**Six-axis painting arm for water-borne coatings**

**Who and why**
- Public transport workshops repaint interior panels by hand, with uneven results. They buy under framework tenders and maintain equipment with their own fitters.
- They need a floor-standing, six-axis jointed arm that carries a spray gun. Expected volume: 300 a year.

**Work**
- Payload 7 kg, its centre of mass up to 60 mm ahead of the tool flange and 50 mm off its axis.
- Reach 855 mm from the swivel axis to the wrist centre; swivel at least ±150°.
- Flange square to an upright panel, 600 mm ahead of the swivel axis, over an area 500 mm wide and 250 mm high centred 450 mm above the booth plate, at 0.8 m/s.

**Space and mass**
- At most 45 kg, without cabinet.
- Shoulder and upper arm within 140 mm either side of their plane of motion.
- Base within 250 mm behind the swivel axis, plugs removed.

**Environment and duty**
- Non-flammable coatings only; no explosive atmosphere. IP54, air up to 40 °C.
- Wiped down every shift; overspray must not collect on wiring.
- Two shifts; wiring to last five years.
- Holds its load when power fails, and keeps its position reference through 12 months unpowered.

**Interfaces**
- Booth plate, 14 mm steel: four M10 threads on a 160 mm square; two 6 mm pins at (-84, -54) and (84, 54) from the swivel axis, x rearward.
- Tool flange ISO 9409-1-40-4-M6.
- Existing 220 V cabinet with six servo drives; its two cables end in size 16 B, 40-pole female connectors.

**Service and price**
- Routine adjustment with the arm bolted down, using hand tools.
- Wearing parts available from general catalogues.
- Ex-works price no more than US$15,000 without cabinet, tooling recovered within the first year's 300 arms.

## Design

**What the load asks of each joint**

I split the 855 mm reach into a 25 mm forward offset of the shoulder, a 430 mm upper arm and a forearm of 398 mm, offset 35 mm from the elbow: 25 + 430 + √(398² + 35²) = 854.5 mm. The flange lies 92 mm beyond the wrist centre. At the brief's limit the load's centre is √(152² + 50²) = 160 mm from the wrist centre, so it hangs 990 mm from the shoulder and 560 mm from the elbow.

Seven kilograms there gives 68 N·m at the shoulder and 38 N·m at the elbow. I estimate that the links add 84 and 20 N·m. The wrist needs about 12 N·m at roll and bend, and 7 × 9.81 × 0.05 = 3.4 N·m at the tool axis.

| Axis | Holding, N·m | Joint rated / peak, N·m | Reducer rated, N·m | Motor rated × ratio, N·m |
|---|---|---|---|---|
| Shoulder | 152 | 175 / 350 | 178 | 2.39 × 120 = 287 |
| Elbow | 58 | 65 / 157 | 67 | 1.27 × 100 = 127 |
| Roll | 12 | 17 / 40 | 24 | 0.32 × 100 = 32 |
| Bend | 12 | 16 / 37 | 16 | 0.32 × 100 = 32 |
| Tool | 3.4 | 6 / 18 | 7.8 | 0.16 × 80 = 13 |

The motor column is before losses. The swivel's drive lifts no weight and works only against inertia. With about 12 kg·m² at full stretch, its 300 N·m peak gives 25 rad/s², so it reaches 190°/s in 0.13 s.

At 0.8 m/s the wrist centre passes 508 mm ahead of the swivel axis, which asks 90°/s of the swivel. The roll has to undo that turn and reaches about 140°/s at the middle of the area's top edge. I allow 270°/s there. The fastest motor is the bend's: 337°/s through 100:1 is 5,600 rpm, under the motor's 6,000.

**Keeping wiring out of the paint**

A harness outside the links would be easy to replace, but it would collect overspray at every shift. I take it through the joints, and that decides the drives.

A motor in line below the swivel reducer would block the middle. The swivel therefore gets a hollow strain wave reducer, with its motor 62 mm behind the axis on a 32:40 belt. The roll axis is arranged likewise. Acetal tubes, 30 and 14.5 mm in bore, keep the cables off the spinning hollow shafts.

At the shoulder, a motor hung outside the joint would reach 45 + 50 + 125 = 220 mm from the middle, against 140 allowed. I lay it across the upper arm's hub instead. Its reducer drives against the near cheek of a forked turret, and its rear end passes through a hollow bearing stub in the far cheek. Motor and reducer then take 187 mm, and the shoulder is 250 mm wide over its round covers. The elbow repeats this between two prongs.

The support bearings float 0.3 mm in their bores, so each reducer alone locates its joint endwise.

For the wrist I could keep the last motors at the elbow and run concentric shafts and bevel gears forward. I prefer a motor in the forearm and one in the wrist body. The 0.53 kg tool motor costs the shoulder about 4 N·m and saves a special gearbox. The tool block stays still round the turning flange. It is 70 mm wide and passes a 73 mm fork, whatever the tool's angle.

**Shells that 300 arms can pay for**

The price decides the structure. Ten die-casting dies could not be recovered in 300 arms, and milling hollow links from solid would turn most of the metal into chips. I use sand castings in A356, heat treated to T6, with mostly 5 mm walls, 1.2° draft and 2 mm left on machined faces. Ten patterns give eleven castings, because one wrist cover fits both sides.

At the upper arm's waist, about 104 by 120 mm, even 350 N·m gives only about 5 MPa, against some 60 MPa in fatigue, so pouring and stiffness set the wall, not strength.

The upper arm is split lengthwise so that motor and harness can be laid in. Two dowels 345 mm apart align the halves. One sits in a hole and the other in a slot along the arm, so scatter in their spacing cannot jam them.

The shoulder reducer's output is held by six M8 screws on a 30 mm radius. With 23 kN preload and friction of 0.1 they carry 6 × 23,000 × 0.1 × 0.030 = 414 N·m, above the 350 N·m peak. Two dowels with play in the link catch it if a crash makes it slip.

Motor plates, brackets and small lids are laser-cut 6061 or 5052, machined where they need fits, threads or grooves. Round parts are turned. The tool flange and the wrist's bearing stub are 303 stainless, which gives the tool seal's lip and the wrist bearing a harder seat than aluminium.

**Twist, water and lost power**

Six motor cables and six encoder cables use loose ETFE cores in greased braid, which can slide as they twist. At the bend axis, 0.39 m of free cable takes 120°, about 310° per metre.

A steel finger and dog stop the swivel at 172°, before the harness winds up. The drive's peak puts 300 / 0.067 = 4.5 kN on them. A full-speed crash is expected to bend the finger, which is then replaced.

Every axis has a lip seal, and sealed bearings close the far sides of shoulder, elbow and bend. Stiff covers have O-rings or 1.5 mm FKM gaskets squeezed to 1.2 mm. The 2 mm sheet lids would bow off solid rubber, so they get soft closed-cell sponge.

Motors, reducers, belts, bearings and seals are bought. Every motor has a spring-applied brake and an absolute encoder. One 2.4 Ah lithium cell at 0.2 mA keeps the turn counts for 12,000 h, about 16 months. Cell and board sit on the swivel motor's plate, which I expect to reach about 63 °C in 40 °C air, so the cell is rated to 85 °C.

**Building it and reaching the belt**

Assembly runs upward from the pedestal: swivel drive, turret, near arm half, elbow, then the far arm half and far cheek with the harness threaded through them. Base and elbow are then closed, forearm and wrist follow, and the wrist covers and round covers close last.

The swivel motor's plate hangs from two rails. With the rear cover drawn back on its cable loops, a fitter slackens four hexagon screws and turns one jack screw to tension the belt. Replacing that belt is slower: the plate comes off and the harness must be unplugged, the price of a hollow axis.

**Check against the brief**

- Payload 7 kg: holding torque met on all axes by calculation. The link weights are estimates, the elbow has the least margin (58 of 65 N·m), and reducer ratings, with their life in two shifts at the cycle's mean torque and speed, must be confirmed with the supplier.
- Reach: met, 855 mm rounded. Swivel: met, ±170° against ±150°.
- Panel area and speed: met by calculation. The wrist centre stays 483 to 569 mm from the shoulder, which can reach from 384 to 829 mm.
- Mass: estimated at 38 kg; a heavier tally of the links gives about 41 kg. Both are below 45 kg; to be weighed.
- Width: met, 125 of 140 mm either side. Rear: met, 223 of 250 mm including the socket levers.
- IP54: to be tested with dust and by spray, first at the thin lids. The arm is neither purged nor flameproof, as the brief allows.
- Air at 40 °C: to be tested at the swivel motor's plate.
- Wiping down: met, no arm wiring runs outside.
- Five years of wiring: to be tested. Twist at the swivel and roll is beyond what jacketed cable is rated for, and this is the main risk. A rig must first twist the harness through five years' cycles; if cores break, its free lengths must grow.
- Power failure: brakes on all six axes; the shoulder's must hold 152 / 120 = 1.3 N·m, to be confirmed in its data sheet; holding to be tested. Position reference: met, about 16 months from a fresh cell by calculation. Twelve months take 8,760 h, so the manual must have the cell changed once idle nights and weekends have used 3,240 h.
- Booth plate, tool flange and connectors: met. Pins: open, as both holes in the foot are round and scatter in the pins' spacing can jam them; one must become a slot, which isn't in the model yet. Existing drives: current, encoder protocol and pin assignment to be confirmed with the buyer. The installer adds the two rear foot bolts.
- Adjustment while bolted down: met for all three belts. The bend belt's slotted motor plate lies under a wrist cover, and the roll belt's shims behind the elbow lid. Wearing parts: missed for the harness, which is made up specially; belts, bearings and seals are bought, and the sizes of the large thin bearings and seals must be confirmed in catalogues. Before release, the harness must be specified wholly in catalogue parts, with a list from which a workshop's fitter can make up a new one, and the buyer must agree that this will do. The model still has the specially made harness.
- Price: not costed; quotes for parts and assembly, plus a 300th of the tooling, overheads and margin, must be summed against US$15,000. Sand casting, laser-cut plates and the shared wrist cover serve it. The forearm's first castings should be X-rayed at the fork, where soundness depends on riser position.

design.py (build123d, millimetres) builds the pieces and their assembly, and ends with product, the parts list, where each made piece names the folder of its shop programs. Its other words: bodies: what moves as one, the first standing still; joins: how the copies of a body hold; joints: a tree, each at 0 in the pose drawn; couples: gears, screws, belts and cables; cables: drawn only; order: each copy with the way it comes from, and how far; show: about six seconds of the product at work; stands: false if it is held, hung or bolted down; mounted: what a wall, door or bench holds; part_of: the larger machine; yearly: how many are made in a year; spec: the ratings, loads, sizes and flows of such a product; drives: what moves each axis; tools: tool points with their payload; tolerances: datums, sizes and fits that matter, by piece. Part 1 of 5:

FILE: design.py
"""Six-axis painting robot arm: 7 kg payload, 855 mm reach to the wrist centre.

For water-borne, non-flammable coatings only. It is sealed to IP54, but neither purged nor flameproof, and must not stand in an explosive atmosphere."""

import math
from bisect import bisect
from functools import cache
from itertools import accumulate
from typing import NamedTuple

from build123d import *


# ---------------------------------------------------------------- axes and pose
BASE_PLATE = 14  # the booth's steel plate under the foot, tapped through for the anchors
SHOULDER_Z = 400  # axis 2 above that plate
SHOULDER_X = -25  # axis 2 ahead of axis 1
UPPER_ARM = 430  # axis 2 to axis 3
ELBOW_OFFSET = 35  # axis 3 to the forearm's line
FOREARM = 398  # axis 3 to the wrist centre, along that line
FLANGE_REACH = 92  # wrist centre to the tool flange
SWIVEL_POSE, LEAN_POSE, DROOP_POSE, BEND_POSE = 2.5, 27.5, 3.3, 52.5

# Each link's frame: x toward the rear, y across, z up or along the upper arm.
TURRET = Pos(0, 0, BASE_PLATE)
BASE = TURRET * Rot(0, 0, SWIVEL_POSE)
ARM = TURRET * Pos(SHOULDER_X, 0, SHOULDER_Z) * Rot(0, LEAN_POSE, 0)
ELBOW = ARM * Pos(0, 0, UPPER_ARM) * Rot(0, -LEAN_POSE - DROOP_POSE, 0)
FORE = ELBOW * Pos(-FOREARM, 0, ELBOW_OFFSET)
WRIST = FORE * Rot(0, -BEND_POSE, 0)

# ---------------------------------------------------------------- shop practice
WALL = 5  # cast walls
STOCK = 2  # left on cast faces for machining
DRAFT = 1.2  # degrees
GASKET_SHEET, GASKET = 1.5, 1.2  # a flat gasket as cut, and squeezed by a fifth
SPONGE_SHEET = 2  # a soft gasket as cut, for the same gap under a thin sheet lid
LEAD = 0.5  # lead-in chamfers
PITCH = {3: 0.5, 4: 0.7, 5: 0.8, 6: 1, 8: 1.25, 10: 1.5, 12: 1.5}
CLEAR = {3: 3.4, 4: 4.5, 5: 5.5, 6: 6.6, 8: 9, 10: 11}
SINK = {3: 6.2, 4: 8, 5: 9.5, 6: 11, 8: 15}  # counterbores for ISO 4762 heads
CENTRE = [(0, 0)]
FIT, LARGE_FIT = 0.02, 0.1  # play of a spigot in an H7 bore, and in a milled bore over 130
TIGHT, FLOAT = 0.01, 0.3  # a support bearing is tight on its k5 stub, and can slide this far in its H7 bore: the reducer locates the joint
PRESS = 0.08  # on an acetal head in its bore
GUIDE_PLAY = 0.4  # of the dowels in the far cheek: its bearing centres it before its screws are tightened
OUTPUT_PLAY = 0.1  # of a reducer output's dowels in their link: the pilot alone centres it
ZERO_MARK = (2, 0.8)  # a witness dimple: diameter, depth


def circle_of(pcd, count, start=0.0, about=(0, 0)):
    """Spots evenly spaced on a bolt circle."""
    turns = [math.radians(start + 360 * k / count) for k in range(count)]
    return [(about[0] + pcd / 2 * math.cos(t), about[1] + pcd / 2 * math.sin(t)) for t in turns]


def spun(spots, degrees):
    """Spots turned about the origin."""
    c, s = math.cos(math.radians(degrees)), math.sin(math.radians(degrees))
    return [(c * u - s * v, s * u + c * v) for u, v in spots]


def corners_of(long, wide, about=(0, 0)):
    """The four corners of a rectangle."""
    return [(about[0] + i * long / 2, about[1] + j * wide / 2) for i, j in ((1, 1), (-1, 1), (-1, -1), (1, -1))]


# ---------------------------------------------------------------- bought drive units
class Motor(NamedTuple):
    """An AC servo motor with a 24 V holding brake and an absolute encoder."""
    frame: float
    length: float
    flange: float
    pilot: float
    pcd: float
    screw: int
    screws: int
    shaft: float
    shaft_length: float
    key: float
    end_screw: int
    brake: float
    cap: float
    cap_length: float
    plug: float
    plug_top: float

    def spots(self, about=(0, 0)):
        return circle_of(self.pcd, self.screws, 45, about)

    @property
    def ring(self):
        """Bore and cord of the O-ring under its flange, where that closes a reducer's grease room."""
        return self.pilot + 4, 1.5


MOTOR_750 = Motor(80, 125, 8, 70, 90, 6, 4, 19, 35, 6, 5, 34, 56, 24, 13, 44)
MOTOR_400 = Motor(60, 104, 6, 50, 70, 5, 4, 14, 30, 5, 5, 28, 48, 22, 11, 36)
MOTOR_100 = Motor(40, 90, 4, 30, 46, 4, 2, 8, 25, 3, 3, 26, 32, 16, 8, 25.5)
MOTOR_50 = MOTOR_100._replace(length=78, shaft_length=20)
MOTOR_GROOVE = (2.1, 1.15)  # for that O-ring, which it squeezes by 23%: wide, deep


class Reducer(NamedTuple):
    """A housed strain wave reducer with its own crossed roller bearing. z = 0 is the face that its flange seats on."""
    od: float
    flange: float
    pcd: float
    screws: int
    screw: int
    body: float
    depth: float  # of the body behind the seat
    reach: float  # of the output face ahead of the seat
    output: float
    output_pcd: float
    output_screws: int
    output_screw: int
    bore: float = 0
    shaft: float = 0
    hub: float = 0
    hub_pcd: float = 0
    hub_screw: int = 0
    hub_end: float = 0
    dowel: tuple = ()  # two, between the output's screws: diameter, length, depth of their holes

    def spots(self, about=(0, 0)):
        return circle_of(self.pcd, self.screws, 0, about)

    def output_spots(self, about=(0, 0)):
        return circle_of(self.output_pcd, self.output_screws, 180 / self.output_screws * (not self.bore), about)

    def dowel_spots(self, about=(0, 0)):
        return circle_of(self.output_pcd, 2, 0, about)

    def hub_spots(self):
        return circle_of(self.hub_pcd, 6)

    @property
    def middle(self):
        """The hole in the output face: round a hollow shaft, or the way to the motor shaft's end screw."""
        return self.shaft + 0.1 if self.bore else 16 if self.output > 50 else 8

    @property
    def thread(self):
        """Depth of the threads in the output face."""
        return 1.5 * self.output_screw + 1.5


SWIVEL_GEAR = Reducer(147, 11, 132, 12, 5, 115, 32.5, 25, 97, 72, 12, 5, 36, 44, 54, 45, 4, 39.5)
# Shoulder and elbow: over hardened washers the screws' friction carries the peak torque. The dowels clock the output, and catch it if a crash makes it slip.
SHOULDER_GEAR = Reducer(138, 15, 125, 12, 6, 113, 0, 50, 80, 60, 6, 8, dowel=(8, 20, 9))
ELBOW_GEAR = Reducer(107, 17, 96, 10, 5, 86, 0, 37, 66, 52, 6, 6, dowel=(6, 16, 8.5))
ROLL_GEAR = Reducer(70, 7, 64, 12, 3, 56, 24, 19, 48, 37, 8, 4, 19, 24, 32, 25.5, 3, 30)
BEND_GEAR = Reducer(62, 4, 56, 10, 3, 48, 10.5, 16, 36, 25, 8, 4, shaft=8)
TOOL_GEAR = Reducer(55, 14, 49, 6, 3, 42, 0, 38, 31, 18, 6, 3)


class Belt(NamedTuple):
    """An HTD belt from the pulley on a reducer to the pulley on its motor."""
    pitch: float
    width: float
    teeth: int
    driven: int
    driver: int
    land: float  # inside the pitch line
    back: float  # outside it
    groove: float  # diameter of the pulleys' round grooves
    depth: float
    tip: float  # radius on the corners of the pulleys' teeth

    def radius(self, teeth):
        return teeth * self.pitch / (2 * math.pi)

    @property
    def centres(self):
        r1, r2 = self.radius(self.driven), self.radius(self.driver)
        free = self.teeth * self.pitch - math.pi * (r1 + r2)
        return (free + math.sqrt(free ** 2 - 8 * (r1 - r2) ** 2)) / 4

    @property
    def lean(self):
        return math.asin((self.radius(self.driven) - self.radius(self.driver)) / self.centres)

    @property
    def phases(self):
        """Degrees by which each pulley is turned for a groove to meet a tooth."""
        top, run = math.pi / 2 - self.lean, self.centres * math.cos(self.lean)
        return math.degrees(top + self.pitch / 2 / self.radius(self.driven)), math.degrees(top + (run - self.pitch / 2) / self.radius(self.driver))


SWIVEL_BELT = Belt(5, 15, 61, 40, 32, 0.57, 1.1, 3.3, 2.2, 0.55)
ROLL_BELT = Belt(3, 6, 95, 40, 32, 0.38, 0.8, 2, 1.3, 0.3)
BEND_BELT = Belt(3, 6, 106, 24, 24, 0.38, 0.8, 2, 1.3, 0.3)
SWIVEL_PULLEY, ROLL_PULLEY = (3, 19, 3), (2, 11.5, 0)  # collar over the reducer's hub, length, recess for the screw heads
PULLEY_HUB, BEND_PULLEY_HUB, PULLEY_SET_AT = 7.5, 5, 4  # of a bought pulley; its set screw lies this far from the belt
SHOULDER_BEARING, ELBOW_BEARING, WRIST_BEARING = (110, 126, 8), (90, 106, 8), (25, 37, 7)  # bore, outside, width
SWIVEL_SEAL, SHOULDER_SEAL, ELBOW_SEAL, ROLL_SEAL = (150, 165, 7), (138, 152, 7), (107, 120, 5), (60, 72, 6)
BEND_SEAL, TOOL_SEAL = (48, 56, 4), (50, 58, 4)  # on the bend reducer's nose and on the tool flange
SLEEVE_WALL, SLEEVE_TIGHT, SWIVEL_SLEEVE, ROLL_SLEEVE = 0.28, 0.04, 14, 11  # wear sleeves under the lips of the swivel and roll seals, and their lengths
STUB_WALL, LINER_WALL, LINER_COLLAR, LINER_GRIP, LINER_BARB = 3, 1.5, 1.5, 17, (0.7, 1.7)  # cable liners in the stubs of shoulder and elbow; barb: high, long
LINER_SPLIT = 4.5  # pinched shut, a liner shrinks by its barb's height

# ---------------------------------------------------------------- pedestal and rear housing
FOOT, FOOT_T, FOOT_BOLT = 190, 16, 10
FOOT_SPOTS = corners_of(160, 160)
ANCHOR_SPOTS, ANCHOR_SEAT = [spot for spot in FOOT_SPOTS if spot[0] < 0], 14
FOOT_RELIEF = (66, 3)  # wide, deep
REAR_ANCHOR_SEAT = (69, 63.5, 14.5)  # x, y and z at which the flats round the two rear holes begin
FOOT_DOWELS = [(-84, -54), (84, 54)]  # reamed from below, for the base plate's pins
COLUMN = [(98, 0), (93.6, 17), (91.8, 30), (90.5, 60), (89.8, 110), (91.3, 150), (95, 182), (99, 204)]  # radius, z
PEDESTAL_WALL, PEDESTAL_TOP, NECK_BLEND = 5.5, 207, 8
SWIVEL_SEAT, CEILING = 222, 206
BOTTOM_OPENING, BOTTOM_RECESS, BOTTOM_PLATE = 152, (172, 6), (171, 2)
BOTTOM_SPOTS = circle_of(161, 6)
NECK_END = 130
NECK_ROWS = [(20, 22, 186, 72, 2.1, 2.3), (75, 14, 195, 80, 2.25, 2.6), (NECK_END + STOCK, 13, 205, 87, 2.6, 2.9)]  # x, z low, z high, half width, fullness above, below
STOP_BLOCK = [(103, 197), (127, 200), (125, SWIVEL_SEAT + STOCK), (103.5, SWIVEL_SEAT + STOCK)]
STOP_BLOCK_HALF, STOP_BLOCK_SPOTS = 14, [(114, -6), (114, 6)]
REAR_FACE, SOCKET_FACE, REAR_WALL = 176, 179, 8
SOCKET_LAND = (-64, 64, 42, 153)  # raised under both sockets
SOCKET_PLATE, SOCKET_PLATE_HOLES = (124, 53, 2), corners_of(117, 46)  # one under each socket
SOCKET_SEAT = SOCKET_FACE - SOCKET_PLATE[2]
REAR_ROWS = [(NECK_END + GASKET - STOCK, 13, 205, 87, 2.6, 2.9), (REAR_FACE, 17, 201, 83, 2.8, 3.2)]
REAR_SLOPE = [(141, 215), (143, 195), (156, 178), (170, 166), (180, 149)]  # x, z of the cover's sloping top
REAR_TOP_SPOTS, REAR_TOP_SEAT, REAR_SCALLOP = [(-44, 188), (44, 188)], 140, 6
REAR_SIDE_SPOTS, REAR_LOW_SPOTS, REAR_LONG_SEAT = [(-79, 112), (79, 112)], [(-50, 33), (50, 33)], 165
REAR_SPOTS = REAR_TOP_SPOTS + REAR_SIDE_SPOTS + REAR_LOW_SPOTS
SOCKET_ZS = (125, 70)  # signal and power: size 16 B heavy-duty bulkhead housings, EN 175301-801
SOCKET_FLANGE, SOCKET_BODY, SOCKET_HOLES, SOCKET_CUTOUT, SOCKET_INSERT = (113, 43, 4), (93, 43, 29), (103, 32), (82, 35), (78, 32, -12, 25)
SOCKET_SPOTS = [spot for z in SOCKET_ZS for spot in corners_of(*SOCKET_HOLES, (0, z))]
SOCKET_PLATE_SPOTS = [(y, z + up) for z in SOCKET_ZS for y, up in SOCKET_PLATE_HOLES]
LEVER_PIVOT, LEVER_T = (36, 15), 2
LEVER = [(30, 10), (54, 8), (56, 22), (42, 24), (34, 36), (24, 43), (18, 40), (19, 35), (26, 34), (28, 26)]

# swivel drive
PILLAR_SPOTS, PILLAR_LENGTH, PILLAR_TOP = circle_of(SWIVEL_GEAR.pcd, 4, 45), 35, 200
PILLAR_FLATS = 12  # aluminium: rails and pillars lead the motor's heat into the pedestal
PILLAR_SEAT = SWIVEL_SEAT - 5.5
# Two rails stay on the pillars. The motor's plate hangs under their rear ends, where a spanner reaches its screws once the rear cover is off.
RAIL, RAIL_T, RAIL_Z = (-57, 126, 40, 54), 8, PILLAR_TOP - PILLAR_LENGTH  # x and y from and to; thick; top
SWIVEL_PLATE_T, CLAMP_SPOTS = 8, corners_of(30, 98, (100, 0))
PLATE_TOP = RAIL_Z - RAIL_T
SWIVEL_MOTOR_Z = PLATE_TOP - SWIVEL_PLATE_T
SWIVEL_MOTOR_AT = (SWIVEL_BELT.centres, 0)
SWIVEL_BELT_Z = SWIVEL_SEAT - SWIVEL_GEAR.hub_end - 10.5
SWIVEL_PLATE = [(19, -40), (70, -40), (70, -55), (126, -55), (126, -44), (152, -44), (152, 62), (120, 62), (106, 55), (70, 55), (70, 40), (19, 40)]
TENSION = 1.5  # a motor plate slides this far each way to tighten its belt
JACK, JACK_HOLES, JACK_AT = (30, 10, 12), 20, (136, 47)  # a block on the plate, whose screw pushes on a rail's end: wide, high, thick
JACK_SPOTS = circle_of(JACK_HOLES, 2, 90, JACK_AT)
BOARD, BOARD_AT, BOARD_RISE = (42, 80, 1.6), (128, 0), 6
BOARD_HOLES = corners_of(BOARD[0] - 8, BOARD[1] - 8)
BOARD_SPOTS = corners_of(BOARD[0] - 8, BOARD[1] - 8, BOARD_AT)
BOARD_Z = SWIVEL_MOTOR_Z - BOARD_RISE
ENCODER_PLUGS = {3: (-12, 20), 4: (-12, 0), 5: (-12, -20), 6: (0, 20), 2: (0, 0), 1: (0, -20)}  # by axis
TRUNK_PLUG, BATTERY_PLUG, PLUG_HEIGHT = (13, -8), (13, 20), 6
CELL, CELL_BAY = (14.3, 50.3), (14.8, 50.5)  # ER14505, of AA size, and a bay for its largest size after IEC 60086
BATTERY_AT, BATTERY_TRAY, BATTERY_HOLES = (138, 0), (57, 17, 14), circle_of(30, 2)
BATTERY_SPOTS = [(BATTERY_AT[0] - v, BATTERY_AT[1] + u) for u, v in BATTERY_HOLES]
EARTH_AT, EARTH_LUG, LOCK_WASHER = (124, -33), 0.8, (4.3, 8, 0.5)
WASHER = {4: (4.3, 9, 0.8), 5: (5.3, 10, 1), 6: (6.4, 12, 1.6), 8: (8.4, 16, 1.6), 10: (10.5, 20, 2)}  # ISO 7089: bore, outside, thickness
HANGER, HANGER_X, HANGER_Y, HANGER_THREAD = (15, 80, 10), 62, 48.5, 13  # cable hangers under the rails: wide, long, thick
HANGER_SPOTS = [(HANGER_X, HANGER_Y), (HANGER_X, -HANGER_Y)]

# The stop of axis 1, inside the swivel flange: a padded finger on the turret meets a dog on the pedestal, flat on flat
# The finger bears 9.6 kN elastically, twice what the drive's peak gives. A crash at full speed, 64 J, bends it by 17 degrees, and it holds.
STOP_R, STOP_TURN, STOP_ANGLE = 67, 15, 172  # the dog stands between two of the reducer's screws; they meet at this angle each way
FINGER, FINGER_BAR, FINGER_ROOT = (8, 17.5, 15), (56, 10), 3  # wide, long, thick; the bar that it hangs from: long, high
FINGER_HOLES, FINGER_HOLE, FINGER_WINDOW = 40, 8.4, (16, 20)
FINGER_SPOTS = circle_of(FINGER_HOLES, 2, 90, (-STOP_R, 0))
BUFFER = (1.5, 5.5)  # wall, length
DOG_RING, DOG_SWEEP, DOG_FOOT, DOG_HEIGHT = (58, 76), 104, 5, 11  # radii and degrees of its foot
DOG_SPOTS = spun([SWIVEL_GEAR.spots()[k] for k in (-1, 0, 1, 2)], -STOP_TURN)

# ---------------------------------------------------------------- turret
SKIRT_R, SKIRT_Z, TURRET_Z = 100, 208, 223
SWIVEL_OUT = SWIVEL_SEAT + SWIVEL_GEAR.reach
SWIVEL_TOP, SWIVEL_CUP, TURRET_PILOT = 256, (76.5, 81), (170, 4)
TURRET_SPOTS, TURRET_SEAT = circle_of(185, 8, 22.5), SKIRT_Z + 5.5
SWIVEL_TUBE, TUBE_COLLAR, COLLAR_PLAY = (34, 30, 46, 52, 11, 89), 2, 0.2  # outside, bore, head, collar, head length, tail length
TURRET_EARTH_AT = (56, -36)
DRUM_ROWS = [(205, -99, 99, 99, 2), (250, -101.5, 101.5, 101.5, 2), (280, -103, 101.5, 102, 2), (305, -108, 100, 104.5, 2.1),
             (325, -118, 98, 112, 2.3), (345, -130, 96, 119, 2.6), (375, -142, 95, 123, 2.9), (420, -150, 98, 124, 3.1),
             (500, -150, 100, 124, 3.1)]  # z, x front, x rear, half width, fullness
CHEEK_IN, CHEEK_OUT = 47, 116
CHEEK_ROWS = [(0, 92, 88, -78, 279), (60, 84, 80, -66, 274), (CHEEK_OUT, 66, 52, -48, 268)]  # y, radius, rear edge, front edge, ledge
FLOOR_Z, FLOOR_LIP, SLOT_FLARE = 299, 7, [(60, CHEEK_IN), (110, 72)]
FLOOR_SEAT, FLOOR_OPENING, FLOOR_LID, FLOOR_LID_AT = FLOOR_Z - 1.5, 82, (116, 92, 4), (2, 0)
FLOOR_SPOTS = corners_of(100, 54, FLOOR_LID_AT)
FLOOR_BOSS = 9  # under the floor, round the lid's screws: slim enough to freeze with it
FLOOR_RING, FLOOR_GROOVE = (85, 2), (2.7, 1.5)  # O-ring: bore, cord; its groove: wide, deep
LUG = [(-95, 233), (-127, 235), (-127, 246), (-95, 264)]
REAR_MARK = [(96, 224), (104, 224.5), (104, 234.5), (96, 235)]
CHEEK_MARKS = [(30, 81), (69, 86)]  # lugs on the cheek's rim: degrees back from upright, radius; the first is the shoulder's zero mark
CHEEK_RAMP, CHEEK_RAMP_Y = [(78, 70), (101, 71), (101, 75), (76, 89)], 58  # a wedge under the second lug: radius, degrees
PAD, PAD_HOLES, PAD_THREAD = (48, 19), 30, 5
TURRET_PAD = (0, 291, 109)  # x, z, face
CHEEK_SPLIT, CHEEK_GAP = 258, 0.3  # the far cheek is bolted on above this level
CHEEK_RIM, CHEEK_CORD, CHEEK_GROOVE = (175, 6), (184, 3), (2.8, 1.75)  # both rims at that joint: bore, height; a sponge cord between them, squeezed by a third
CHEEK_SPOTS, CHEEK_SEAT, CHEEK_DOWELS = [(-42, 285), (42, 285), (-62, 268), (62, 268)], 62, [(-41, 267), (41, 267)]
CHEEK_WINDOW = (-29, 29, 240, 293)  # cable way
CHEEK_PLUGS = [(53, 337), (53, 385)]
SHOULDER = (SHOULDER_X, SHOULDER_Z)

# round covers, measured outward from the face that they stand on
CAP_D, CAP_CROWN, CAP_T, CAP_SEAT = 116, 9, 3, 4.5
CAP_RECESS, CAP_BORE, CAP_LEDGE, CAP_OPENING = 1.5, 108, 7.5, 76
CAP_HOLLOW, CAP_BOSS, CAP_GROOVE = (100, 1.5), 12, (104.8, -3, -5.6)
CAP_WASHER = (4.5, 7, 1)  # a bonded seal under the screw's head
CAP_NOTCH, CAP_NOTCH_DEPTH = (-5, 5, -3.6, 1), 3.5  # under the rim, facing down, for a blade that levers the cover off its O-ring
BRIDGE, BRIDGE_HOLES = (96, 14, 4), 86

# ---------------------------------------------------------------- upper arm
HUB_R, PRONG_R, ARM_DRAFT = 85, 71, 6
ARM_FRONT = [(-71, 58), (-54, 100), (-43, 140), (-38, 185), (-37.5, 225), (-40, 260), (-45.5, 300), (-54, 340), (-63.5, 380)]  # x, z
ARM_REAR = [(77, 60), (70.5, 140), (67, 200), (66, 260), (67.5, 340)]
ARM_ROWS = [(-100, 45, 0), (0, 45, 0), (85, 45, 0.3), (147, 52, 2.5), (220, 62, 3), (280, 74, 3), (337, 85, 2), (375, 88, 0), (520, 88, 0)]  # z, half width, crown
HUB_HALF, PRONG_IN, PRONG_OUT = 45, 47, 88
ARM_BEAD = (2.5, 5, 9)  # along the seam of the halves: height, half width at its top and at its root
ARM_MARK_R = 95
CROTCH_Z, CROTCH_R = 278, 36
ARM_PADS = [(14, 147, 59), (14, 338, 94)]  # x, z, face
ARM_SPOTS, ARM_SEAT, ARM_DOWELS = [(-50, -52), (50, -52), (-38, 100), (58, 100), (-23, 255), (52, 255)], 18, [(0, -76), (15, 269)]
ARM_DOWEL_DEPTH, ARM_SLOT, ARM_SLOT_R = 8, 7, 2.5  # in the far half, whose upper dowel lies in a slot along the arm: its length and corners
SHOULDER_SEAT, SHOULDER_MOTOR_Y = -43, -31
HUB_LIP = SHOULDER_BEARING[1] - 4  # bore of the lip that keeps the support bearing on its stub
PRONG = (0, UPPER_ARM)
PRONG_LID, PRONG_LID_AT, PRONG_LID_SEAT, PRONG_LID_HOLES = (84, 30, 2), (10, 334), PRONG_IN + 2.5 + GASKET, 70
PRONG_OPENING = (54, 18)
PRONG_LID_SPOTS = circle_of(PRONG_LID_HOLES, 2, 0, PRONG_LID_AT)
COMB, COMB_HOLES, COMB_X, COMBS = (72, 10, 10), 56, 14, [(135, 37), (225, 48)]  # harness combs: z, y of the saddle

# ---------------------------------------------------------------- elbow housing
ELBOW_R, ELBOW_HALF, ELBOW_REAR, ELBOW_CHIN, ELBOW_BOTTOM = 76, 45, 66, -96, -75
SNOUT_X, BAND, BAND_CORNER, BAND_LENGTH = -100, (78, 82), 7, 29
BAND_STEP = (11, 0.8)  # at its rear: long, deep
BAND_PANEL, BAND_PANEL_AT, BAND_DOT = (55, 11, 0.6), 19, 4.5  # sunk in both sides: high, long, deep; a dimple behind it
ELBOW_ROWS = [(0, 0), (9, 0.25), (18, 0.7), (32, 2.4), (41, 5), (ELBOW_HALF, 8)]  # y, fall of the top and the back
ELBOW_PADS, ELBOW_PAD, ELBOW_PAD_TOP = (-44, 0), (20, 56), 80
ELBOW_PAD_SPOTS = [(x, y) for x in ELBOW_PADS for y in (-PAD_HOLES / 2, PAD_HOLES / 2)]
ELBOW_LUGS, ELBOW_LUG_FACE = [(-2, 71), (31, 63)], 37
ELBOW_LUG_BOSS = 13  # inside the wall, behind each lug
ELBOW_CREASE = 1  # behind and below the round hub the sides lie this much lower
ELBOW_LID_SIDE = [(ELBOW_CHIN + 1, 39), (-60, 44), (ELBOW_REAR - 3.5, 44), (ELBOW_REAR, 24)]
ELBOW_LID = ELBOW_LID_SIDE + [(x, -y) for x, y in ELBOW_LID_SIDE[::-1]]
ELBOW_LID_T, ELBOW_LID_EDGE, ELBOW_LID_SINK, ELBOW_LID_SCALLOP, VENT_AT = 8, 4, 4.5, 5, (46, -12)
ELBOW_LID_SPOTS = [(-85, -30), (-85, 30), (52, -34), (52, 34)]
ELBOW_SEAT, ELBOW_MOTOR_Y, SNOUT_WALL = -35.5, -25.5, 12
ROLL = (0, ELBOW_OFFSET)
BAND_HOLES, BAND_SPOTS, BAND_SEAT = corners_of(60, 60), corners_of(60, 60, ROLL), 14
ROLL_MOTOR_X, ROLL_MOTOR_Z, ROLL_BELT_X = -47, ELBOW_OFFSET - ROLL_BELT.centres, -64.5
BRACKET_T, BRACKET_Z, BRACKET_EAR, BRACKET_HOLES, BRACKET = 8, -50, 8, 58, (42, 70)
BRACKET_SPOTS = circle_of(BRACKET_HOLES, 2, 90, (ROLL_MOTOR_X - BRACKET_T / 2, 0))
SHIM = (4.2, 8, 1)  # bore, outside, thickness; chosen to tighten the roll belt

# ---------------------------------------------------------------- forearm, from the wrist centre
FORE_END = FOREARM + SNOUT_X - BAND_LENGTH - 0.5
FORE_FLANGE, FORE_FLANGE_T = FOREARM + SNOUT_X - ROLL_GEAR.reach, 14
ROLL_TUBE = (17.5, 14.5, 26, 28, 15, 65)  # outside, bore, head, collar, head length, tail length
FORK_R, FORK_IN, FORK_ROOT = 40.5, 36.5, 72
FORE_ROWS = [(0, 67.5, FORK_R, 5, 0.9, 4), (68, 67.5, 43.5, 5, 1.2, 4), (108, 67.5, 46.5, 5, 3, 4), (141, 67.5, 48.5, 5, 4.5, 4),
             (165, 65, 47, 5, 3.5, 5), (186, 53, 43.8, 3, 2, 7), (208, 41.5, 41.6, 1.2, 1.2, 9), (238, 39.5, 41.2, 1, 1, 10),
             (FORE_END + STOCK, 39.2, 41, 1, 1, 10)]  # x, half width, half height, crown of the sides, of top and bottom, corner
COVER_Y, COVER_END, COVER_WALL = 55, 165, 3.5
COVER_SPOTS = [(-35.5, 0), *[(x, way * z) for x, z in ((1, 35.5), (76, 38), (152, 38)) for way in (1, -1)]]
COVER_SEAT = 60
COVER_PAD, COVER_PAD_X, COVER_PAD_FACE, COVER_PAD_HOLES = (18, 39), 30, 71.5, 18
FORE_PAD, FORE_PAD_X, FORE_PAD_TOP = (38, 20), 144, 51
POCKET_R, POCKET_END, POCKET_FLOOR = 30, 158, 43
BEND_MOTOR_AT, BEND_MOTOR_Y, BEND_PLATE, BEND_BELT_Y = (BEND_BELT.centres, 0), -37, (64, 62, 6), -57.5
BEND_PLATE_HOLES, BEND_PLATE_SPOTS = corners_of(50, 50), corners_of(50, 50, BEND_MOTOR_AT)
CROTCH_HOLE = 48  # a driver's way to the roll reducer
STUB_PILOT, STUB_FLANGE, STUB_BORE, STUB_SPOTS = 38, (56, 4), 18, circle_of(47, 4, 45)
STUB_PLAY = 0.2  # the stub finds the reducer's axis by its bearing before its screws are tightened
STUB_BUSH = (15.5, 24)  # bore, collar
CLIP_AT, CLIP_SEAT, CLIP_REACH = (63, -12.5), 47, 11.5

# ---------------------------------------------------------------- wrist and tool end, from the wrist centre
WRIST_HALF, WRIST_HEIGHT, WRIST_FRONT, WRIST_TAIL = 34.5, 33, -35, (31, 32.5)  # tail: centre, radius
WRIST_ROWS = [(0, 0), (7, 0.2), (14, 0.5), (25, 1.5), (32, 3.2), (WRIST_HALF, 5.5)]
WRIST_WALL, WRIST_OUTPUT_WALL = 4, 3.5
WRIST_COLLAR = 63  # round the bend seal
BEND_OUT = -POCKET_FLOOR + BEND_GEAR.reach
WRIST_SPOTS, TOOL_PLATE = corners_of(53, 48), (68, 62, 8)
WRIST_DOWEL, WRIST_DOWELS = 4, circle_of(54, 2, 90)
WRIST_DOWEL_ZONE = 0.02  # true position of their holes, each pair reamed in one clamping
TOOL_SEAT = 42
TOOL_COLLAR = (60, 4)  # on the tool motor plate: the reducer is centred in it, the tool block on it
FLANGE_D, FLANGE_RECESS, FLANGE_SPOTS, FLANGE_DOWEL = 50, (25, 9.5), circle_of(40, 4, 45), [(0, -20)]  # ISO 9409-1-40-4-M6, 6.5 free over the screws
TOOL_BLOCK, TOOL_BLOCK_GRIP, TOOL_BLOCK_LIP, TOOL_BLOCK_HOLE = (70, 77, 47), 25, 12, 11  # the wrist's nose, in which the tool flange turns
TOOL_WELL = (65, 5)  # round the flange, which leaves 7 of its spigot free for an adapter's register

# ---------------------------------------------------------------- standard parts
CAP_HEAD = {3: (5.5, 2.5), 4: (7, 3), 5: (8.5, 4), 6: (10, 5), 8: (13, 6)}  # ISO 4762: head, key
BUTTON_HEAD = {3: (5.7, 2), 4: (7.6, 2.5), 10: (17.5, 6)}  # ISO 7380
HEX_HEAD = {5: (8, 3.5)}  # ISO 4017: across flats, high
DOWEL = 6  # ISO 2338

# ---------------------------------------------------------------- harness
POWER_D = {1: 5.5, 2: 5.5, 3: 5.5, 4: 4, 5: 4, 6: 4}  # by axis
SIGNAL_D, EARTH_D = 3.5, 2.5
PINCH = 0.3  # by which combs and hangers grip a cable's jacket
TIE, TIE_HEAD = (3.6, 1), (6, 4)  # a cable tie's strap: wide, thick; its head: wide, high
MOTOR_TIES = {2: 72, 3: 67, 5: 61, 6: 55}  # by axis: how far behind the motor's flange
# In the link, the encoder cable and the motor cable of axes 2 and 3 arch round their motor: how far behind its flange, and x, y of the corners
ARCHES = {2: [(25, [(-50, -8), (-34, 50), (7, 50)]), (33, [(54, -6), (36, 43), (-7, 43)])],
          3: [(45.5, [(-37, -9), (-37, 23), (-18, 40), (6, 40)]), (39.5, [(46, -1), (26, 33), (-6, 33)])]}
WRIST_LOOP, WRIST_LOOP_END, WRIST_LANES = 26, 100, (57.3, 53)  # under the far wrist cover: radius, x of its rear end, y of the encoder cable and the motor cable
TURRET_TIE, TURRET_TIE_AT = (-3.8, 5.6, 264.8, 291), (12, 44.5)  # the bundle's x and z in the cheek's window; the screw
TUBE_LANES = {2: 9.3, 6: 4.2, 5: -0.1, 4: -4.4, 3: -9.5}  # across the swivel tube
ELBOW_ROW = {4: (-13, -7.4), 5: (-3.6, 2), 6: (5.8, 11.4)}  # z of the encoder cable and the motor cable behind the elbow motor
HANGER_LANE, HANGER_LEVELS = 50, [115 - 7.5 * k for k in range(5)]  # y and z of the cables that pass the swivel motor
POWER_LANES, SIGNAL_LANES = {6: 5, 5: 9.3, 4: 13.6, 3: 18.7}, {6: -7, 5: -11, 4: -15, 3: -19}  # across a comb, from its middle


# ================================================================ modelling helpers
class Side(NamedTuple):
    """A side from which a tool or a screw comes. A spot is the two other coordinates, in x, y, z order; a level is the coordinate along it."""
    axis: int
    sign: int

    @property
    def way(self):
        return self.at((0, 0), self.sign)

    def at(self, spot, level):
        return Vector(*spot[:self.axis], level, *spot[self.axis:])

    def plane(self, level, spot=(0, 0)):
        return Plane(self.at(spot, level), x_dir=(0, 1, 0) if self.axis == 0 else (1, 0, 0), z_dir=self.way)

    def place(self, level, spot=(0, 0), turn=0):
        return Location(self.plane(level, spot)) * Rot(0, 0, turn)


REAR, FRONT, FAR, NEAR, TOP, BOTTOM = (Side(axis, sign) for axis in range(3) for sign in (1, -1))


def turned(profile, place=Location()):
    """A solid of revolution about z from (radius, z) corners."""
    face = Face(Wire.make_polygon([(r, 0, z) for r, z in profile]))
    return Solid.revolve(face, 360, Axis.Z).moved(place)


def rod(side, spot, d, start, end, end_d=None):
    """A cylinder, or a cone if end_d differs, between two levels."""
    low, high = side.sign * start, side.sign * end
    return turned([(0, low), (d / 2, low), ((end_d or d) / 2, high), (0, high)], side.place(0, spot))


def outline(side, level, spots, radius=0):
    """A polygon with rounded corners, as a wire at that level."""
    wire = Wire.make_polygon([side.at(spot, level) for spot in spots])
    return Face(wire).fillet_2d(radius, wire.vertices()).outer_wire() if radius else wire


def prism(side, spots, start, end, radius=0):
    """That polygon drawn out between two levels."""
    return Solid.extrude(Face(outline(side, start, spots, radius)), side.at((0, 0), end - start))


def span(a0, a1, b0, b1):
    """The corners of a rectangle from a0 to a1 and b0 to b1."""
    return [(a0, b0), (a1, b0), (a1, b1), (a0, b1)]


def block(x0, x1, y0, y1, z0, z1):
    return prism(TOP, span(x0, x1, y0, y1), z0, z1)


def slope(depth, degrees=DRAFT):
    return abs(depth) * math.tan(math.radians(degrees))


def ridged(side, spots, half, degrees=DRAFT, radius=0):
    """A prism that has its full outline at the parting, level 0, and draft to both sides."""
    middle = outline(side, 0, spots)
    ends = middle.offset_2d(-slope(half, degrees), kind=Kind.INTERSECTION)
    corners = [min(ends.vertices(), key=lambda v: (Vector(v) - side.at(spot, 0)).length) for spot in spots]
    inset = [tuple(c for k, c in enumerate(Vector(v)) if k != side.axis) for v in corners]
    wires = [outline(side, level, ring, radius) for level, ring in ((-half, inset), (0, spots), (half, inset))]
    return Solid.make_loft(wires, ruled=True)


def eased(rows, count):
    """Rows at even steps, on curves that pass through the given rows and never overshoot them."""
    steps = [math.hypot(b[0] - a[0], max(abs(v - u) for u, v in zip(a[1:], b[1:]))) for a, b in zip(rows, rows[1:])]
    rates = [[(v - u) / h for u, v in zip(a, b)] for a, b, h in zip(rows, rows[1:], steps)]
    slopes = [rates[0], *([2 * p * q / (p + q) if p * q > 0 else 0 for p, q in zip(a, b)] for a, b in zip(rates, rates[1:])), rates[-1]]
    out = []
    for i in range(count):
        s, k = i * sum(steps) / (count - 1), 0
        while k < len(steps) - 1 and s > steps[k]:
            s, k = s - steps[k], k + 1
        t, h = s / steps[k], steps[k]
        out.append([(1 + 2 * t) * (1 - t) ** 2 * a + t * (1 - t) ** 2 * h * p + t * t * (3 - 2 * t) * b + t * t * (t - 1) * h * q
                    for a, b, p, q in zip(rows[k], rows[k + 1], slopes[k], slopes[k + 1])])
    return out


def oval(side, level, low, high, half, full, low_full=None, whole=True):
    """A superellipse across x or z, from low to high and half to each side in y, or its far half. Fullness 2 is an ellipse, 3 is full."""
    def point(t):
        power = 2 / (full if math.cos(t) > 0 else low_full or full)
        along = (low + high) / 2 + (high - low) / 2 * math.copysign(abs(math.cos(t)) ** power, math.cos(t))
        across = half * round(math.sin(t), 9) ** power
        return side.at((across, along) if side.axis == 0 else (along, across), level)

    fine = [point(math.radians(k / 2)) for k in range(361)]
    run = [0, *accumulate((b - a).length for a, b in zip(fine, fine[1:]))]
    steps = [(bisect(run, s := run[-1] * k / 10) - 1, s) for k in range(1, 10)]
    points = [fine[0], *(fine[i] + (fine[i + 1] - fine[i]) * ((s - run[i]) / (run[i + 1] - run[i])) for i, s in steps), fine[-1]]
    far, near = (Edge.make_spline([Vector(p.X, way * p.Y, p.Z) for p in points], [Vector(0, k * way * run[-1] / 10, 0) for k in (1, -1)],
                                  parameters=list(range(11)), scale=False) for way in (1, -1))
    return Wire([far, near if whole else Edge.make_line(fine[-1], fine[0])])


def pad(side, spot, foot, top, size):
    """An oval accessory pad with sloping flanks."""
    grow = slope(top - foot, 14)
    wires = [Wire.make_ellipse(size[0] / 2 + g, size[1] / 2 + g, side.plane(level, spot)) for level, g in ((foot, grow), (top, 0))]
    return Solid.make_loft(wires, ruled=True)


def one(shape):
    """The solid that a boolean leaves."""
    return max(ShapeList(shape).solids() if isinstance(shape, list) else shape.solids(), key=lambda solid: solid.volume)


# ---------------------------------------------------------------- machined features
class Faced(NamedTuple):
    """A flat at a level, cleared over a rectangle (a0, a1, b0, b1) to a height above it; also a pocket or a window."""
    note: str
    side: Side
    level: float
    area: tuple
    height: float = STOCK + 1.5
    radius: float = 0

    def cutters(self):
        return [prism(self.side, span(*self.area), self.level, self.level + self.side.sign * self.height, self.radius)]


class Bored(NamedTuple):
    """A round flat-bottomed seat from a face down to a floor. cored: the hole that is there already. fit: H7, with a lead-in."""
    note: str
    side: Side
    spots: list
    d: float
    face: float
    floor: float
    cored: float = 0
    fit: bool = False
    over: float = STOCK + 1

    def cutters(self):
        r, deep, lead = self.d / 2, abs(self.face - self.floor), LEAD * self.fit
        mouth = [(r, -lead), (r + lead, 0)] if lead else []
        profile = [(0, -deep), (r, -deep), *mouth, (r + lead, self.over), (0, self.over)]
        return [turned(profile, self.side.place(self.face, spot)) for spot in self.spots]


class LeadIn(NamedTuple):
    """The chamfer at the mouth of a bore that is cut from the other side."""
    note: str
    side: Side
    spots: list
    d: float
    face: float

    def cutters(self):
        return [rod(self.side, spot, self.d - 2, self.face - self.side.sign * (LEAD + 1), self.face, self.d + 2 * LEAD) for spot in self.spots]


class Spigot(NamedTuple):
    """A round spigot left standing from a floor up to its end, cleared out to a larger diameter. fit: with a lead-in."""
    note: str
    side: Side
    spot: tuple
    d: float
    end: float
    floor: float
    outer: float
    fit: bool = False

    def cutters(self):
        r, high, lead = self.d / 2, abs(self.end - self.floor), LEAD * self.fit
        tip = [(r - lead, 0), (r, -lead)] if lead else []
        profile = [(r, -high), (self.outer / 2, -high), (self.outer / 2, 1), (r - lead, 1), *tip]
        return [turned(profile, self.side.place(self.end, self.spot))]


class Grooved(NamedTuple):
    """A ring groove in a face, by its mean diameter. ends: the spots between which it meets metal, if not all round."""
    note: str
    side: Side
    spot: tuple
    d: float
    face: float
    width: float
    depth: float
    ends: tuple = ()

    def cutters(self):
        return [turned(span((self.d - self.width) / 2, (self.d + self.width) / 2, -self.depth, 1), self.side.place(self.face, self.spot))]


class Countersunk(NamedTuple):
    """Seats for the heads of ISO 10642 screws, flush with a face."""
    note: str
    side: Side
    spots: list
    m: int
    face: float

    @property
    def d(self):
        return 2.24 * self.m

    def cutters(self):
        r = self.d / 2
        return [turned([(0, -r), (r, 0), (r, 1), (0, 1)], self.side.place(self.face, spot)) for spot in self.spots]


class Drilled(NamedTuple):
    """Holes from a face, full size to a depth, ending in the drill's point. reamed: H7, for dowels."""
    note: str
    side: Side
    spots: list
    d: float
    face: float
    depth: float
    reamed: bool = False
    over: float = 1

    def cutters(self):
        r = self.d / 2
        pilot = [(0, -self.depth - 1 - slope(r - 0.1, 20)), (r - 0.1, -self.depth - 1), (r - 0.1, -self.depth)]
        profile = [*(pilot if self.reamed else [(0, -self.depth - slope(r, 20))]), (r, -self.depth), (r, self.over), (0, self.over)]
        return [turned(profile, self.side.place(self.face, spot)) for spot in self.spots]


class Tapped(NamedTuple):
    """Metric coarse threads from a face to a depth, drilled three pitches further."""
    note: str
    side: Side
    spots: list
    m: int
    face: float
    depth: float
    over: float = 1

    @property
    def drilled(self):
        return self.depth + 3 * PITCH[self.m]

    def cutters(self):
        r, core = self.m / 2, (self.m - PITCH[self.m]) / 2
        profile = [(0, -self.drilled - slope(core, 20)), (core, -self.drilled), (core, -self.depth), (r, -self.depth), (r, self.over), (0, self.over)]
        return [turned(profile, self.side.place(self.face, spot)) for spot in self.spots]


def tapped_through(note, side, spots, m, face, thickness):
    """Threads through a wall; the tap goes two pitches past it."""
    return Tapped(note, side, spots, m, face, thickness + 2 * PITCH[m])


def scallops(side, spots, level, height, radius, reach):
    """Screw seats that are open toward the nearest corner."""
    ends = [[sorted((v - math.copysign(radius, v), v + math.copysign(reach, v))) for v in spot] for spot in spots]
    return [Faced("screw scallop", side, level, (*a, *b), height, radius) for a, b in ends]


def motor_groove(motor, side, face):
    return Grooved("motor O-ring groove", side, (0, 0), sum(motor.ring), face, *MOTOR_GROOVE)


def output_cuts(gear, spot, seat, ledge):
    """Where a reducer's output is bolted to its link: dowel holes from its seat, and screw holes with sunk washers from the ledge under the cover."""
    spots, wall, (_, outside, thick) = gear.output_spots(spot), seat - ledge, WASHER[gear.output_screw]
    return [Drilled("reducer output dowels", FAR, gear.dowel_spots(spot), gear.dowel[0] + OUTPUT_PLAY, seat, wall + 1, True),
            Bored("washer seats", NEAR, spots, outside + 1, ledge, ledge + thick, over=1),
            Drilled("reducer output screws", NEAR, spots, CLEAR[gear.output_screw], ledge, wall + 1)]


def zero_mark(side, spot, face):
    """One of a joint's two marks. In line they give the motor's turn at the joint's zero, and its absolute encoder gives the rest."""
    return Drilled("zero mark", side, [spot], ZERO_MARK[0], face, ZERO_MARK[1])


def machined(blank, cuts):
    """What is left of a blank after a list of features: flats and seats in turn, then the holes."""
    seats = [cut for cut in cuts if not isinstance(cut, (Drilled, Tapped))]
    holes = [cutter for cut in cuts if isinstance(cut, (Drilled, Tapped)) for cutter in cut.cutters()]
    for cut in seats:
        blank = one(blank.cut(*cut.cutters()))
    return one(blank.cut(*holes)) if holes else blank


def casting(skin, core, cuts):
    """A hollow casting: its skin, less its core, machined."""
    with BuildPart() as part:
        add(skin)
        add(core, mode=Mode.SUBTRACT)
        add(machined(part.solid(), cuts), mode=Mode.REPLACE)
    return part.part


# ================================================================ skins, as cast
def neck(rows, wall=0.0):
    """The rear neck or its cover, or the room inside them."""
    return Solid.make_loft([oval(REAR, x, low + wall, high - wall, half - wall, *full) for x, low, high, half, *full in rows])


def column(wall, below, above):
    """The waisted column, closed by the corners below and above its curve."""
    curve = [(wall - r, 0, z) for r, z in COLUMN if below[-1][1] < z < above[0][1]]
    rest = [curve[-1], *[(-r, 0, z) for r, z in (*above, *below)], curve[0]]
    return Solid.revolve(Face(Wire([Edge.make_spline(curve), *Wire.make_polygon(rest, close=False).edges()])), 360, Axis.Z)

@cache
def pedestal_skin():
    half, rise, spigot = FOOT / 2, slope(FOOT / 2), SWIVEL_SEAL[0] / 2 + STOCK
    top = [(COLUMN[-1][0], PEDESTAL_TOP + STOCK), (spigot, PEDESTAL_TOP + STOCK), (spigot, SWIVEL_SEAT + STOCK), (0, SWIVEL_SEAT + STOCK)]
    with BuildPart() as skin:
        add(column(0, [(0, -1), (COLUMN[0][0], -1)], top))
        add(neck(NECK_ROWS))
        fillet([edge for edge in skin.edges() if 20 < edge.center().X < 110 and edge.bounding_box().size.Z > 50], NECK_BLEND)
        split(bisect_by=Plane.XY.offset(FOOT_T - 2))
        foot = ridged(FAR, span(-half - rise, half + rise, -STOCK - 4, FOOT_T + rise), half)
        add(foot.fillet(5, [edge for edge in foot.edges() if abs(edge.center().X) > half - 1 and abs(edge.center().Y) > half - 1]))
        split(bisect_by=Plane.XY.offset(-STOCK))
        add(ridged(FAR, span(40, half - 1, 8, 34), 46))  # web between foot and neck
        add(ridged(FAR, STOP_BLOCK, STOP_BLOCK_HALF, 4))
    return skin.solid()


def rear_slope(wall=0.0):
    """What the sloping top takes off the rear cover."""
    line = [(x - 0.7 * wall, z - 0.7 * wall) for x, z in REAR_SLOPE]
    return prism(FAR, [*line, (200, line[-1][1]), (200, 230), (line[0][0], 230)], -100, 100)


@cache
def rear_cover_skin():
    with BuildPart() as skin:
        add(neck(REAR_ROWS))
        add(rear_slope(), mode=Mode.SUBTRACT)
        y0, y1, z0, z1 = SOCKET_LAND
        rings = [outline(REAR, x, span(y0 - grow, y1 + grow, z0 - grow, z1 + grow), 6) for x, grow in ((REAR_FACE - 1, 1), (SOCKET_SEAT + STOCK, 0))]
        add(Solid.make_loft(rings, ruled=True))
    return skin.solid()


def cheek_outline(y, radius, rear, front, ledge, wall):
    """The turret from the side: round about the shoulder, flaring into the drum behind, tucked in above a ledge in front."""
    def rim(degrees):
        return Vector(SHOULDER_X + (radius - wall) * math.sin(math.radians(degrees)), y, SHOULDER_Z + (radius - wall) * math.cos(math.radians(degrees)))

    def along(degrees):
        return Vector(math.cos(math.radians(degrees)), 0, -math.sin(math.radians(degrees)))

    back = [rim(62), (rear - wall, y, 352), (rear + 20 - wall, y, 290), (150, y, 200)]
    tuck = [(-150, y, ledge - 6 - wall), (front - 24, y, ledge - wall), (front + wall, y, ledge + 22), rim(-122)]
    edges = [Edge.make_three_point_arc(rim(-122), rim(-30), rim(62)),
             Edge.make_spline(back, [along(62), Vector(0.6, 0, -0.8)]),
             *Wire.make_polygon([back[-1], (-150, y, 200), tuck[0]], close=False).edges(),
             Edge.make_spline(tuck, [Vector(1, 0, 0.05), along(-122)])]
    return Wire(edges)


def turret_slot(wall=0.0):
    """The gap between the cheeks."""
    side = [(-150, CHEEK_IN + wall), *[(x, y + wall) for x, y in SLOT_FLARE]]
    return prism(TOP, side + [(x, -y) for x, y in side[::-1]], FLOOR_Z - wall, 520)


@cache
def turret_half(wall=0.0):
    """The far half of the turret before its slot is cut, or of the room inside it."""
    drum = Solid.make_loft([oval(TOP, z, front + wall, rear - wall, half - wall, full, whole=False) for z, front, rear, half, full in eased(DRUM_ROWS, 16)])
    cheek = Solid.make_loft([cheek_outline(y - wall * (y > 100), *sizes, wall) for y, *sizes in CHEEK_ROWS])
    half = one(one(drum & cheek) & block(-200, 200, -10, 200, TURRET_Z - STOCK - wall, 520))
    return half if wall else half.fillet(4, [edge for edge in half.edges() if edge.bounding_box().min.Y > CHEEK_IN])


def cap_pocket(side, spot, face):
    """The cast hollow under a round cover."""
    return rod(side, spot, CAP_BORE - 2 * STOCK - 2, face - side.sign * (CAP_LEDGE - STOCK), face + side.sign * 3, CAP_BORE - 2 * STOCK)


@cache
def turret_side():
    """The far half of the turret with its pad and zero marks."""
    x, z, face = TURRET_PAD
    with BuildPart() as skin:
        add(turret_half())
        add(pad(FAR, (x, z), 94, face + STOCK, PAD))
        for degrees, radius in CHEEK_MARKS:
            spot = circle_of(2 * radius, 1, 90 - degrees, SHOULDER)[0]
            add(rod(FAR, spot, 15, 30, 63, 12))
        ramps = [outline(FAR, y, [circle_of(2 * (r - slope(y - CHEEK_IN, 4)), 1, 90 - degrees, SHOULDER)[0] for r, degrees in CHEEK_RAMP], 1.5) for y in (30, CHEEK_RAMP_Y)]
        add(Solid.make_loft(ramps, ruled=True))
        add(cap_pocket(FAR, SHOULDER, CHEEK_OUT), mode=Mode.SUBTRACT)
    return skin.solid()


def floor_lip(skin):
    """The curved edges in which the floor between the cheeks ends."""
    return [edge for edge in skin.edges() if edge.geom_type != GeomType.LINE and all(abs((edge @ t).Z - FLOOR_Z) < 0.05 for t in (0, 0.5, 1))]


@cache
def turret_skin():
    with BuildPart() as skin:
        add(turret_side())
        add(turret_side().mirror(Plane.XZ))
        add(ridged(FAR, LUG, 9, 6))
        add(ridged(FAR, REAR_MARK, 4, 6))
        add(turret_slot(), mode=Mode.SUBTRACT)
        add(block(-150, 150, CHEEK_IN + STOCK, 150, CHEEK_SPLIT + STOCK, 520), mode=Mode.SUBTRACT)
        add(block(-150, 150, 0, 150, FLOOR_Z, 520), mode=Mode.SUBTRACT)
        fillet(floor_lip(skin), FLOOR_LIP)
    return skin.solid()


@cache
def far_cheek_skin():
    inner = CHEEK_IN - STOCK
    with BuildPart() as skin:
        add(turret_side())
        add(prism(REAR, [(inner, CHEEK_SPLIT - STOCK - 2), (130, CHEEK_SPLIT - STOCK + 1), (130, 520), (inner, 520)], -150, 150), mode=Mode.INTERSECT)
        add(prism(TOP, [(SLOT_FLARE[0][0] - 4, inner - 2), *SLOT_FLARE[1:], (SLOT_FLARE[1][0], inner - 2)], FLOOR_Z, 520), mode=Mode.SUBTRACT)
        fillet(floor_lip(skin), FLOOR_LIP)
        add(rod(FAR, SHOULDER, SHOULDER_BEARING[0] + 2 * STOCK + 4, inner + 1, HUB_HALF - SHOULDER_BEARING[2] - STOCK - 0.5, SHOULDER_BEARING[0] + 2 * STOCK + 2))
    return skin.solid()


def arm_outline(y, wall):
    """The upper arm from the side, at a distance y from its middle."""
    inset = slope(y, ARM_DRAFT) * math.copysign(1, y) + wall

    def on(centre_z, radius, degrees):
        return Vector((radius - inset) * math.cos(math.radians(degrees)), y, centre_z + (radius - inset) * math.sin(math.radians(degrees)))

    def along(degrees):
        return Vector(-math.sin(math.radians(degrees)), 0, math.cos(math.radians(degrees)))

    rear = [on(0, HUB_R, 8), *[(x - inset, y, z) for x, z in ARM_REAR], on(UPPER_ARM, PRONG_R, -3)]
    front = [on(UPPER_ARM, PRONG_R, 190), *[(x + inset, y, z) for x, z in ARM_FRONT[::-1]], on(0, HUB_R, 160)]
    return Wire([Edge.make_three_point_arc(front[-1], on(0, HUB_R, 270), rear[0]), Edge.make_spline(rear, [along(8), along(-3)]),
                 Edge.make_three_point_arc(rear[-1], on(UPPER_ARM, PRONG_R, 90), front[0]), Edge.make_spline(front, [along(190), along(160)])])


def arm_crown(z, half, crown):
    """A section of the arm's crowned outer face; the crown is its fall 50 mm to each side."""
    arch = [Vector(15 + dx, half - crown * (dx / 50) ** 2, z) for dx in (-120, 0, 120)]
    return Wire([Edge.make_spline(arch), *Wire.make_polygon([arch[2], (135, -40, z), (-105, -40, z), arch[0]], close=False).edges()])


def fork_slot(wall=0.0):
    """The gap between the prongs."""
    return prism(REAR, span(-PRONG_IN - wall, PRONG_IN + wall, CROTCH_Z - wall, 600), -120, 120, CROTCH_R + wall)


@cache
def arm_dish(wall=0.0):
    """The far half of the upper arm, or the room inside it."""
    walls = Solid.make_loft([arm_outline(y, wall) for y in (-STOCK - wall, 100)], ruled=True)
    face = Solid.make_loft([arm_crown(z, half - wall, crown) for z, half, crown in eased(ARM_ROWS, 26)])
    dish = one(walls & face)
    return dish if wall else dish.fillet(3, [edge for edge in dish.edges() if edge.bounding_box().min.Y > 20])


@cache
def arm_side():
    with BuildPart() as skin:
        add(arm_dish())
        high, top, root = ARM_BEAD
        add(Solid.make_loft([arm_outline(y, inset) for y, inset in ((-STOCK, -high), (top, -high), (root, 1))], ruled=True))
        for x, z, face in ARM_PADS:
            add(pad(FAR, (x, z), face - 12, face + STOCK, PAD))
        add(fork_slot(), mode=Mode.SUBTRACT)
        add(cap_pocket(FAR, PRONG, PRONG_OUT), mode=Mode.SUBTRACT)
    return skin.solid()


@cache
def near_arm_skin():
    return arm_side().mirror(Plane.XZ)


@cache
def far_arm_skin():
    with BuildPart() as skin:
        add(arm_side())
        add(rod(FAR, PRONG, ELBOW_BEARING[0] + 2 * STOCK + 2, PRONG_IN + 1, ELBOW_HALF - ELBOW_BEARING[2] - STOCK - 0.5, ELBOW_BEARING[0] + 2 * STOCK))
    return skin.solid()


def elbow_outline(y, fall, wall):
    """The elbow housing from the side: a round back, a straight top that runs out to the roll joint, a flat bottom."""
    r, draft = ELBOW_R - fall - wall, slope(y) + wall
    snout, top, lip = SNOUT_X - STOCK + wall, ELBOW_OFFSET + BAND[1] / 2 + 1 - 0.8 * fall - wall, ELBOW_OFFSET - BAND[1] / 2 - 1 + draft
    arc = [Vector(r * math.cos(math.radians(t)), y, r * math.sin(math.radians(t))) for t in (90, 40, -10)]
    bottom = ELBOW_BOTTOM - STOCK - 2 * wall
    corners = [arc[2], (ELBOW_REAR - 0.6 * fall - wall, y, -42), (ELBOW_REAR - 0.6 * fall - wall, y, bottom), (ELBOW_CHIN + draft, y, bottom),
               (ELBOW_CHIN + draft, y, lip - 3), (snout, y, lip), (snout, y, top), arc[0]]
    return Wire([Edge.make_three_point_arc(*arc), *Wire.make_polygon(corners, close=False).edges()])


def elbow_body(wall=0.0):
    """The elbow housing, narrowing to the band, or the room inside it."""
    half = Solid.make_loft([elbow_outline(y, fall, wall) for y, fall in eased(ELBOW_ROWS, 9)])
    edge = [(-120, BAND[0] / 2 - 2.7 - wall), (-56, ELBOW_HALF + 0.8 - 1.1 * wall), (100, ELBOW_HALF + 0.8 - 1.1 * wall)]
    half = one(half & prism(TOP, [(-120, -1), *edge, (100, -1)], -120, 120))
    return one(half.fuse(half.mirror(Plane.XZ)))


@cache
def elbow_skin():
    with BuildPart() as skin:
        add(elbow_body())
        for side in (NEAR, FAR):
            low, high = side.sign * (ELBOW_HALF - ELBOW_CREASE), side.sign * (ELBOW_HALF + 2)
            corner = prism(side, span(ELBOW_R / 4, ELBOW_R, ELBOW_BOTTOM - 10, -ELBOW_R / 3), low, high)
            add(one(corner.cut(rod(side, (0, 0), 2 * ELBOW_R, low, high, 2 * ELBOW_R - 6))), mode=Mode.SUBTRACT)
        for x in ELBOW_PADS:
            oblong = Solid.extrude(Face(Wire.make_ellipse(ELBOW_PAD[0] / 2, ELBOW_PAD[1] / 2, TOP.plane(69, (x, 0)))), (0, 0, 20))
            add(one(oblong & ridged(FAR, span(x - 20, x + 20, 60, ELBOW_PAD_TOP + STOCK), 40)))
        for spot in ELBOW_LUGS:
            for side in (NEAR, FAR):
                add(rod(side, spot, 14, 0, side.sign * (ELBOW_LUG_FACE + STOCK), 12))
        add(rod(NEAR, (0, 0), ELBOW_GEAR.od - 2 * STOCK - 2, ELBOW_SEAT - STOCK, -ELBOW_HALF - 3, ELBOW_GEAR.od - 2 * STOCK), mode=Mode.SUBTRACT)
    return skin.solid()


def barrel(x, half_width, half_height, side_crown, top_crown, corner):
    """A section of the forearm: four crowned sides with round corners."""
    y, z = half_width - side_crown, half_height - top_crown
    ring = [(y, z), (0, half_height), (-y, z), (-half_width, 0), (-y, -z), (0, -half_height), (y, -z), (half_width, 0), (y, z)]
    wire = Wire([Edge.make_three_point_arc(*[(x, *spot) for spot in ring[k:k + 3]]) for k in (0, 2, 4, 6)])
    return Face(wire).fillet_2d(corner, wire.vertices()).outer_wire()


@cache
def fore_body(wall=0.0):
    """The forearm with both covers on, round at the wrist, or the room inside it."""
    _, half, _, side_crown, top_crown, corner = FORE_ROWS[0]
    r = FORK_R - wall
    nose = [(-r * math.sqrt(1 - f * f), half - wall - side_crown * (1 - f * f), r * f, side_crown * f * f + 0.05, top_crown * f, min(corner, 20 * f))
            for f in (0.1, 0.25, 0.45, 0.65, 0.82, 0.94)]
    rows = [(x, w - wall * (1.2 if COVER_END <= x < 220 else 1), h - wall, *rest) for x, w, h, *rest in FORE_ROWS]
    return Solid.make_loft([barrel(*row) for row in eased(nose + rows, 36)])


@cache
def forearm_skin():
    gap = [(-60, FORK_IN), (FORK_ROOT, FORK_IN), (FORK_ROOT, -FORK_IN), (-60, -FORK_IN)]
    wider = [(x + slope(60), y + math.copysign(slope(60), y)) for x, y in gap]
    with BuildPart() as skin:
        add(fore_body())
        add(Solid.make_loft([outline(TOP, z, spots, 6) for z, spots in ((-60, wider), (0, gap), (60, wider))], ruled=True), mode=Mode.SUBTRACT)
        for way in (1, -1):
            add(block(-60, COVER_END - STOCK, way * (COVER_Y + STOCK), way * 90, -60, 60), mode=Mode.SUBTRACT)
        add(pad(TOP, (FORE_PAD_X, 0), 44, FORE_PAD_TOP + STOCK, FORE_PAD))
        add(rod(REAR, (0, 0), ROLL_SEAL[0] + 2 * STOCK, FORE_END, FORE_FLANGE + 1.5 + STOCK))
    return skin.solid()


@cache
def wrist_cover_skin():
    """Drawn on the far side."""
    low = COVER_Y + GASKET - STOCK
    with BuildPart() as skin:
        add(fore_body())
        add(prism(TOP, [(-60, low), (COVER_END + STOCK, low), (COVER_END + STOCK - 1, 90), (-60, 90)], -60, 60), mode=Mode.INTERSECT)
        rings = [outline(FAR, y, corners_of(COVER_PAD[0] + grow, COVER_PAD[1] + grow, (COVER_PAD_X, 0)), 2) for y, grow in ((64.5, 2), (COVER_PAD_FACE + STOCK, 0))]
        add(Solid.make_loft(rings, ruled=True))
    return skin.solid()


def wrist_outline(y, fall, wall):
    centre, radius = WRIST_TAIL
    arc = [Vector(centre + (radius - fall - wall) * math.cos(math.radians(t)), y, (radius - fall - wall) * math.sin(math.radians(t))) for t in (88, 0, -88)]
    front, high = WRIST_FRONT - STOCK - 2 * wall, WRIST_HEIGHT - fall - wall
    return Wire([Edge.make_three_point_arc(*arc), *Wire.make_polygon([arc[2], (front, y, -high), (front, y, high), arc[0]], close=False).edges()])


def wrist_shape(wall=0.0):
    half = Solid.make_loft([wrist_outline(y, fall, wall) for y, fall in eased(WRIST_ROWS, 9)])
    return one(half.fuse(half.mirror(Plane.XZ)))


@cache
def wrist_skin():
    with BuildPart() as skin:
        add(wrist_shape())
        add(rod(NEAR, (0, 0), WRIST_COLLAR + 1, -WRIST_ROWS[2][0], -WRIST_HALF, WRIST_COLLAR))
    return skin.solid()


# ================================================================ castings: cores and machined features
def less(room, *solids):
    """A room less the bosses and walls that stand in it."""
    for solid in solids:
        room = one(room.cut(solid))
    return room


def more(room, *solids):
    """A room and the openings that lead out of it."""
    for solid in solids:
        room = one(room.fuse(solid))
    return room
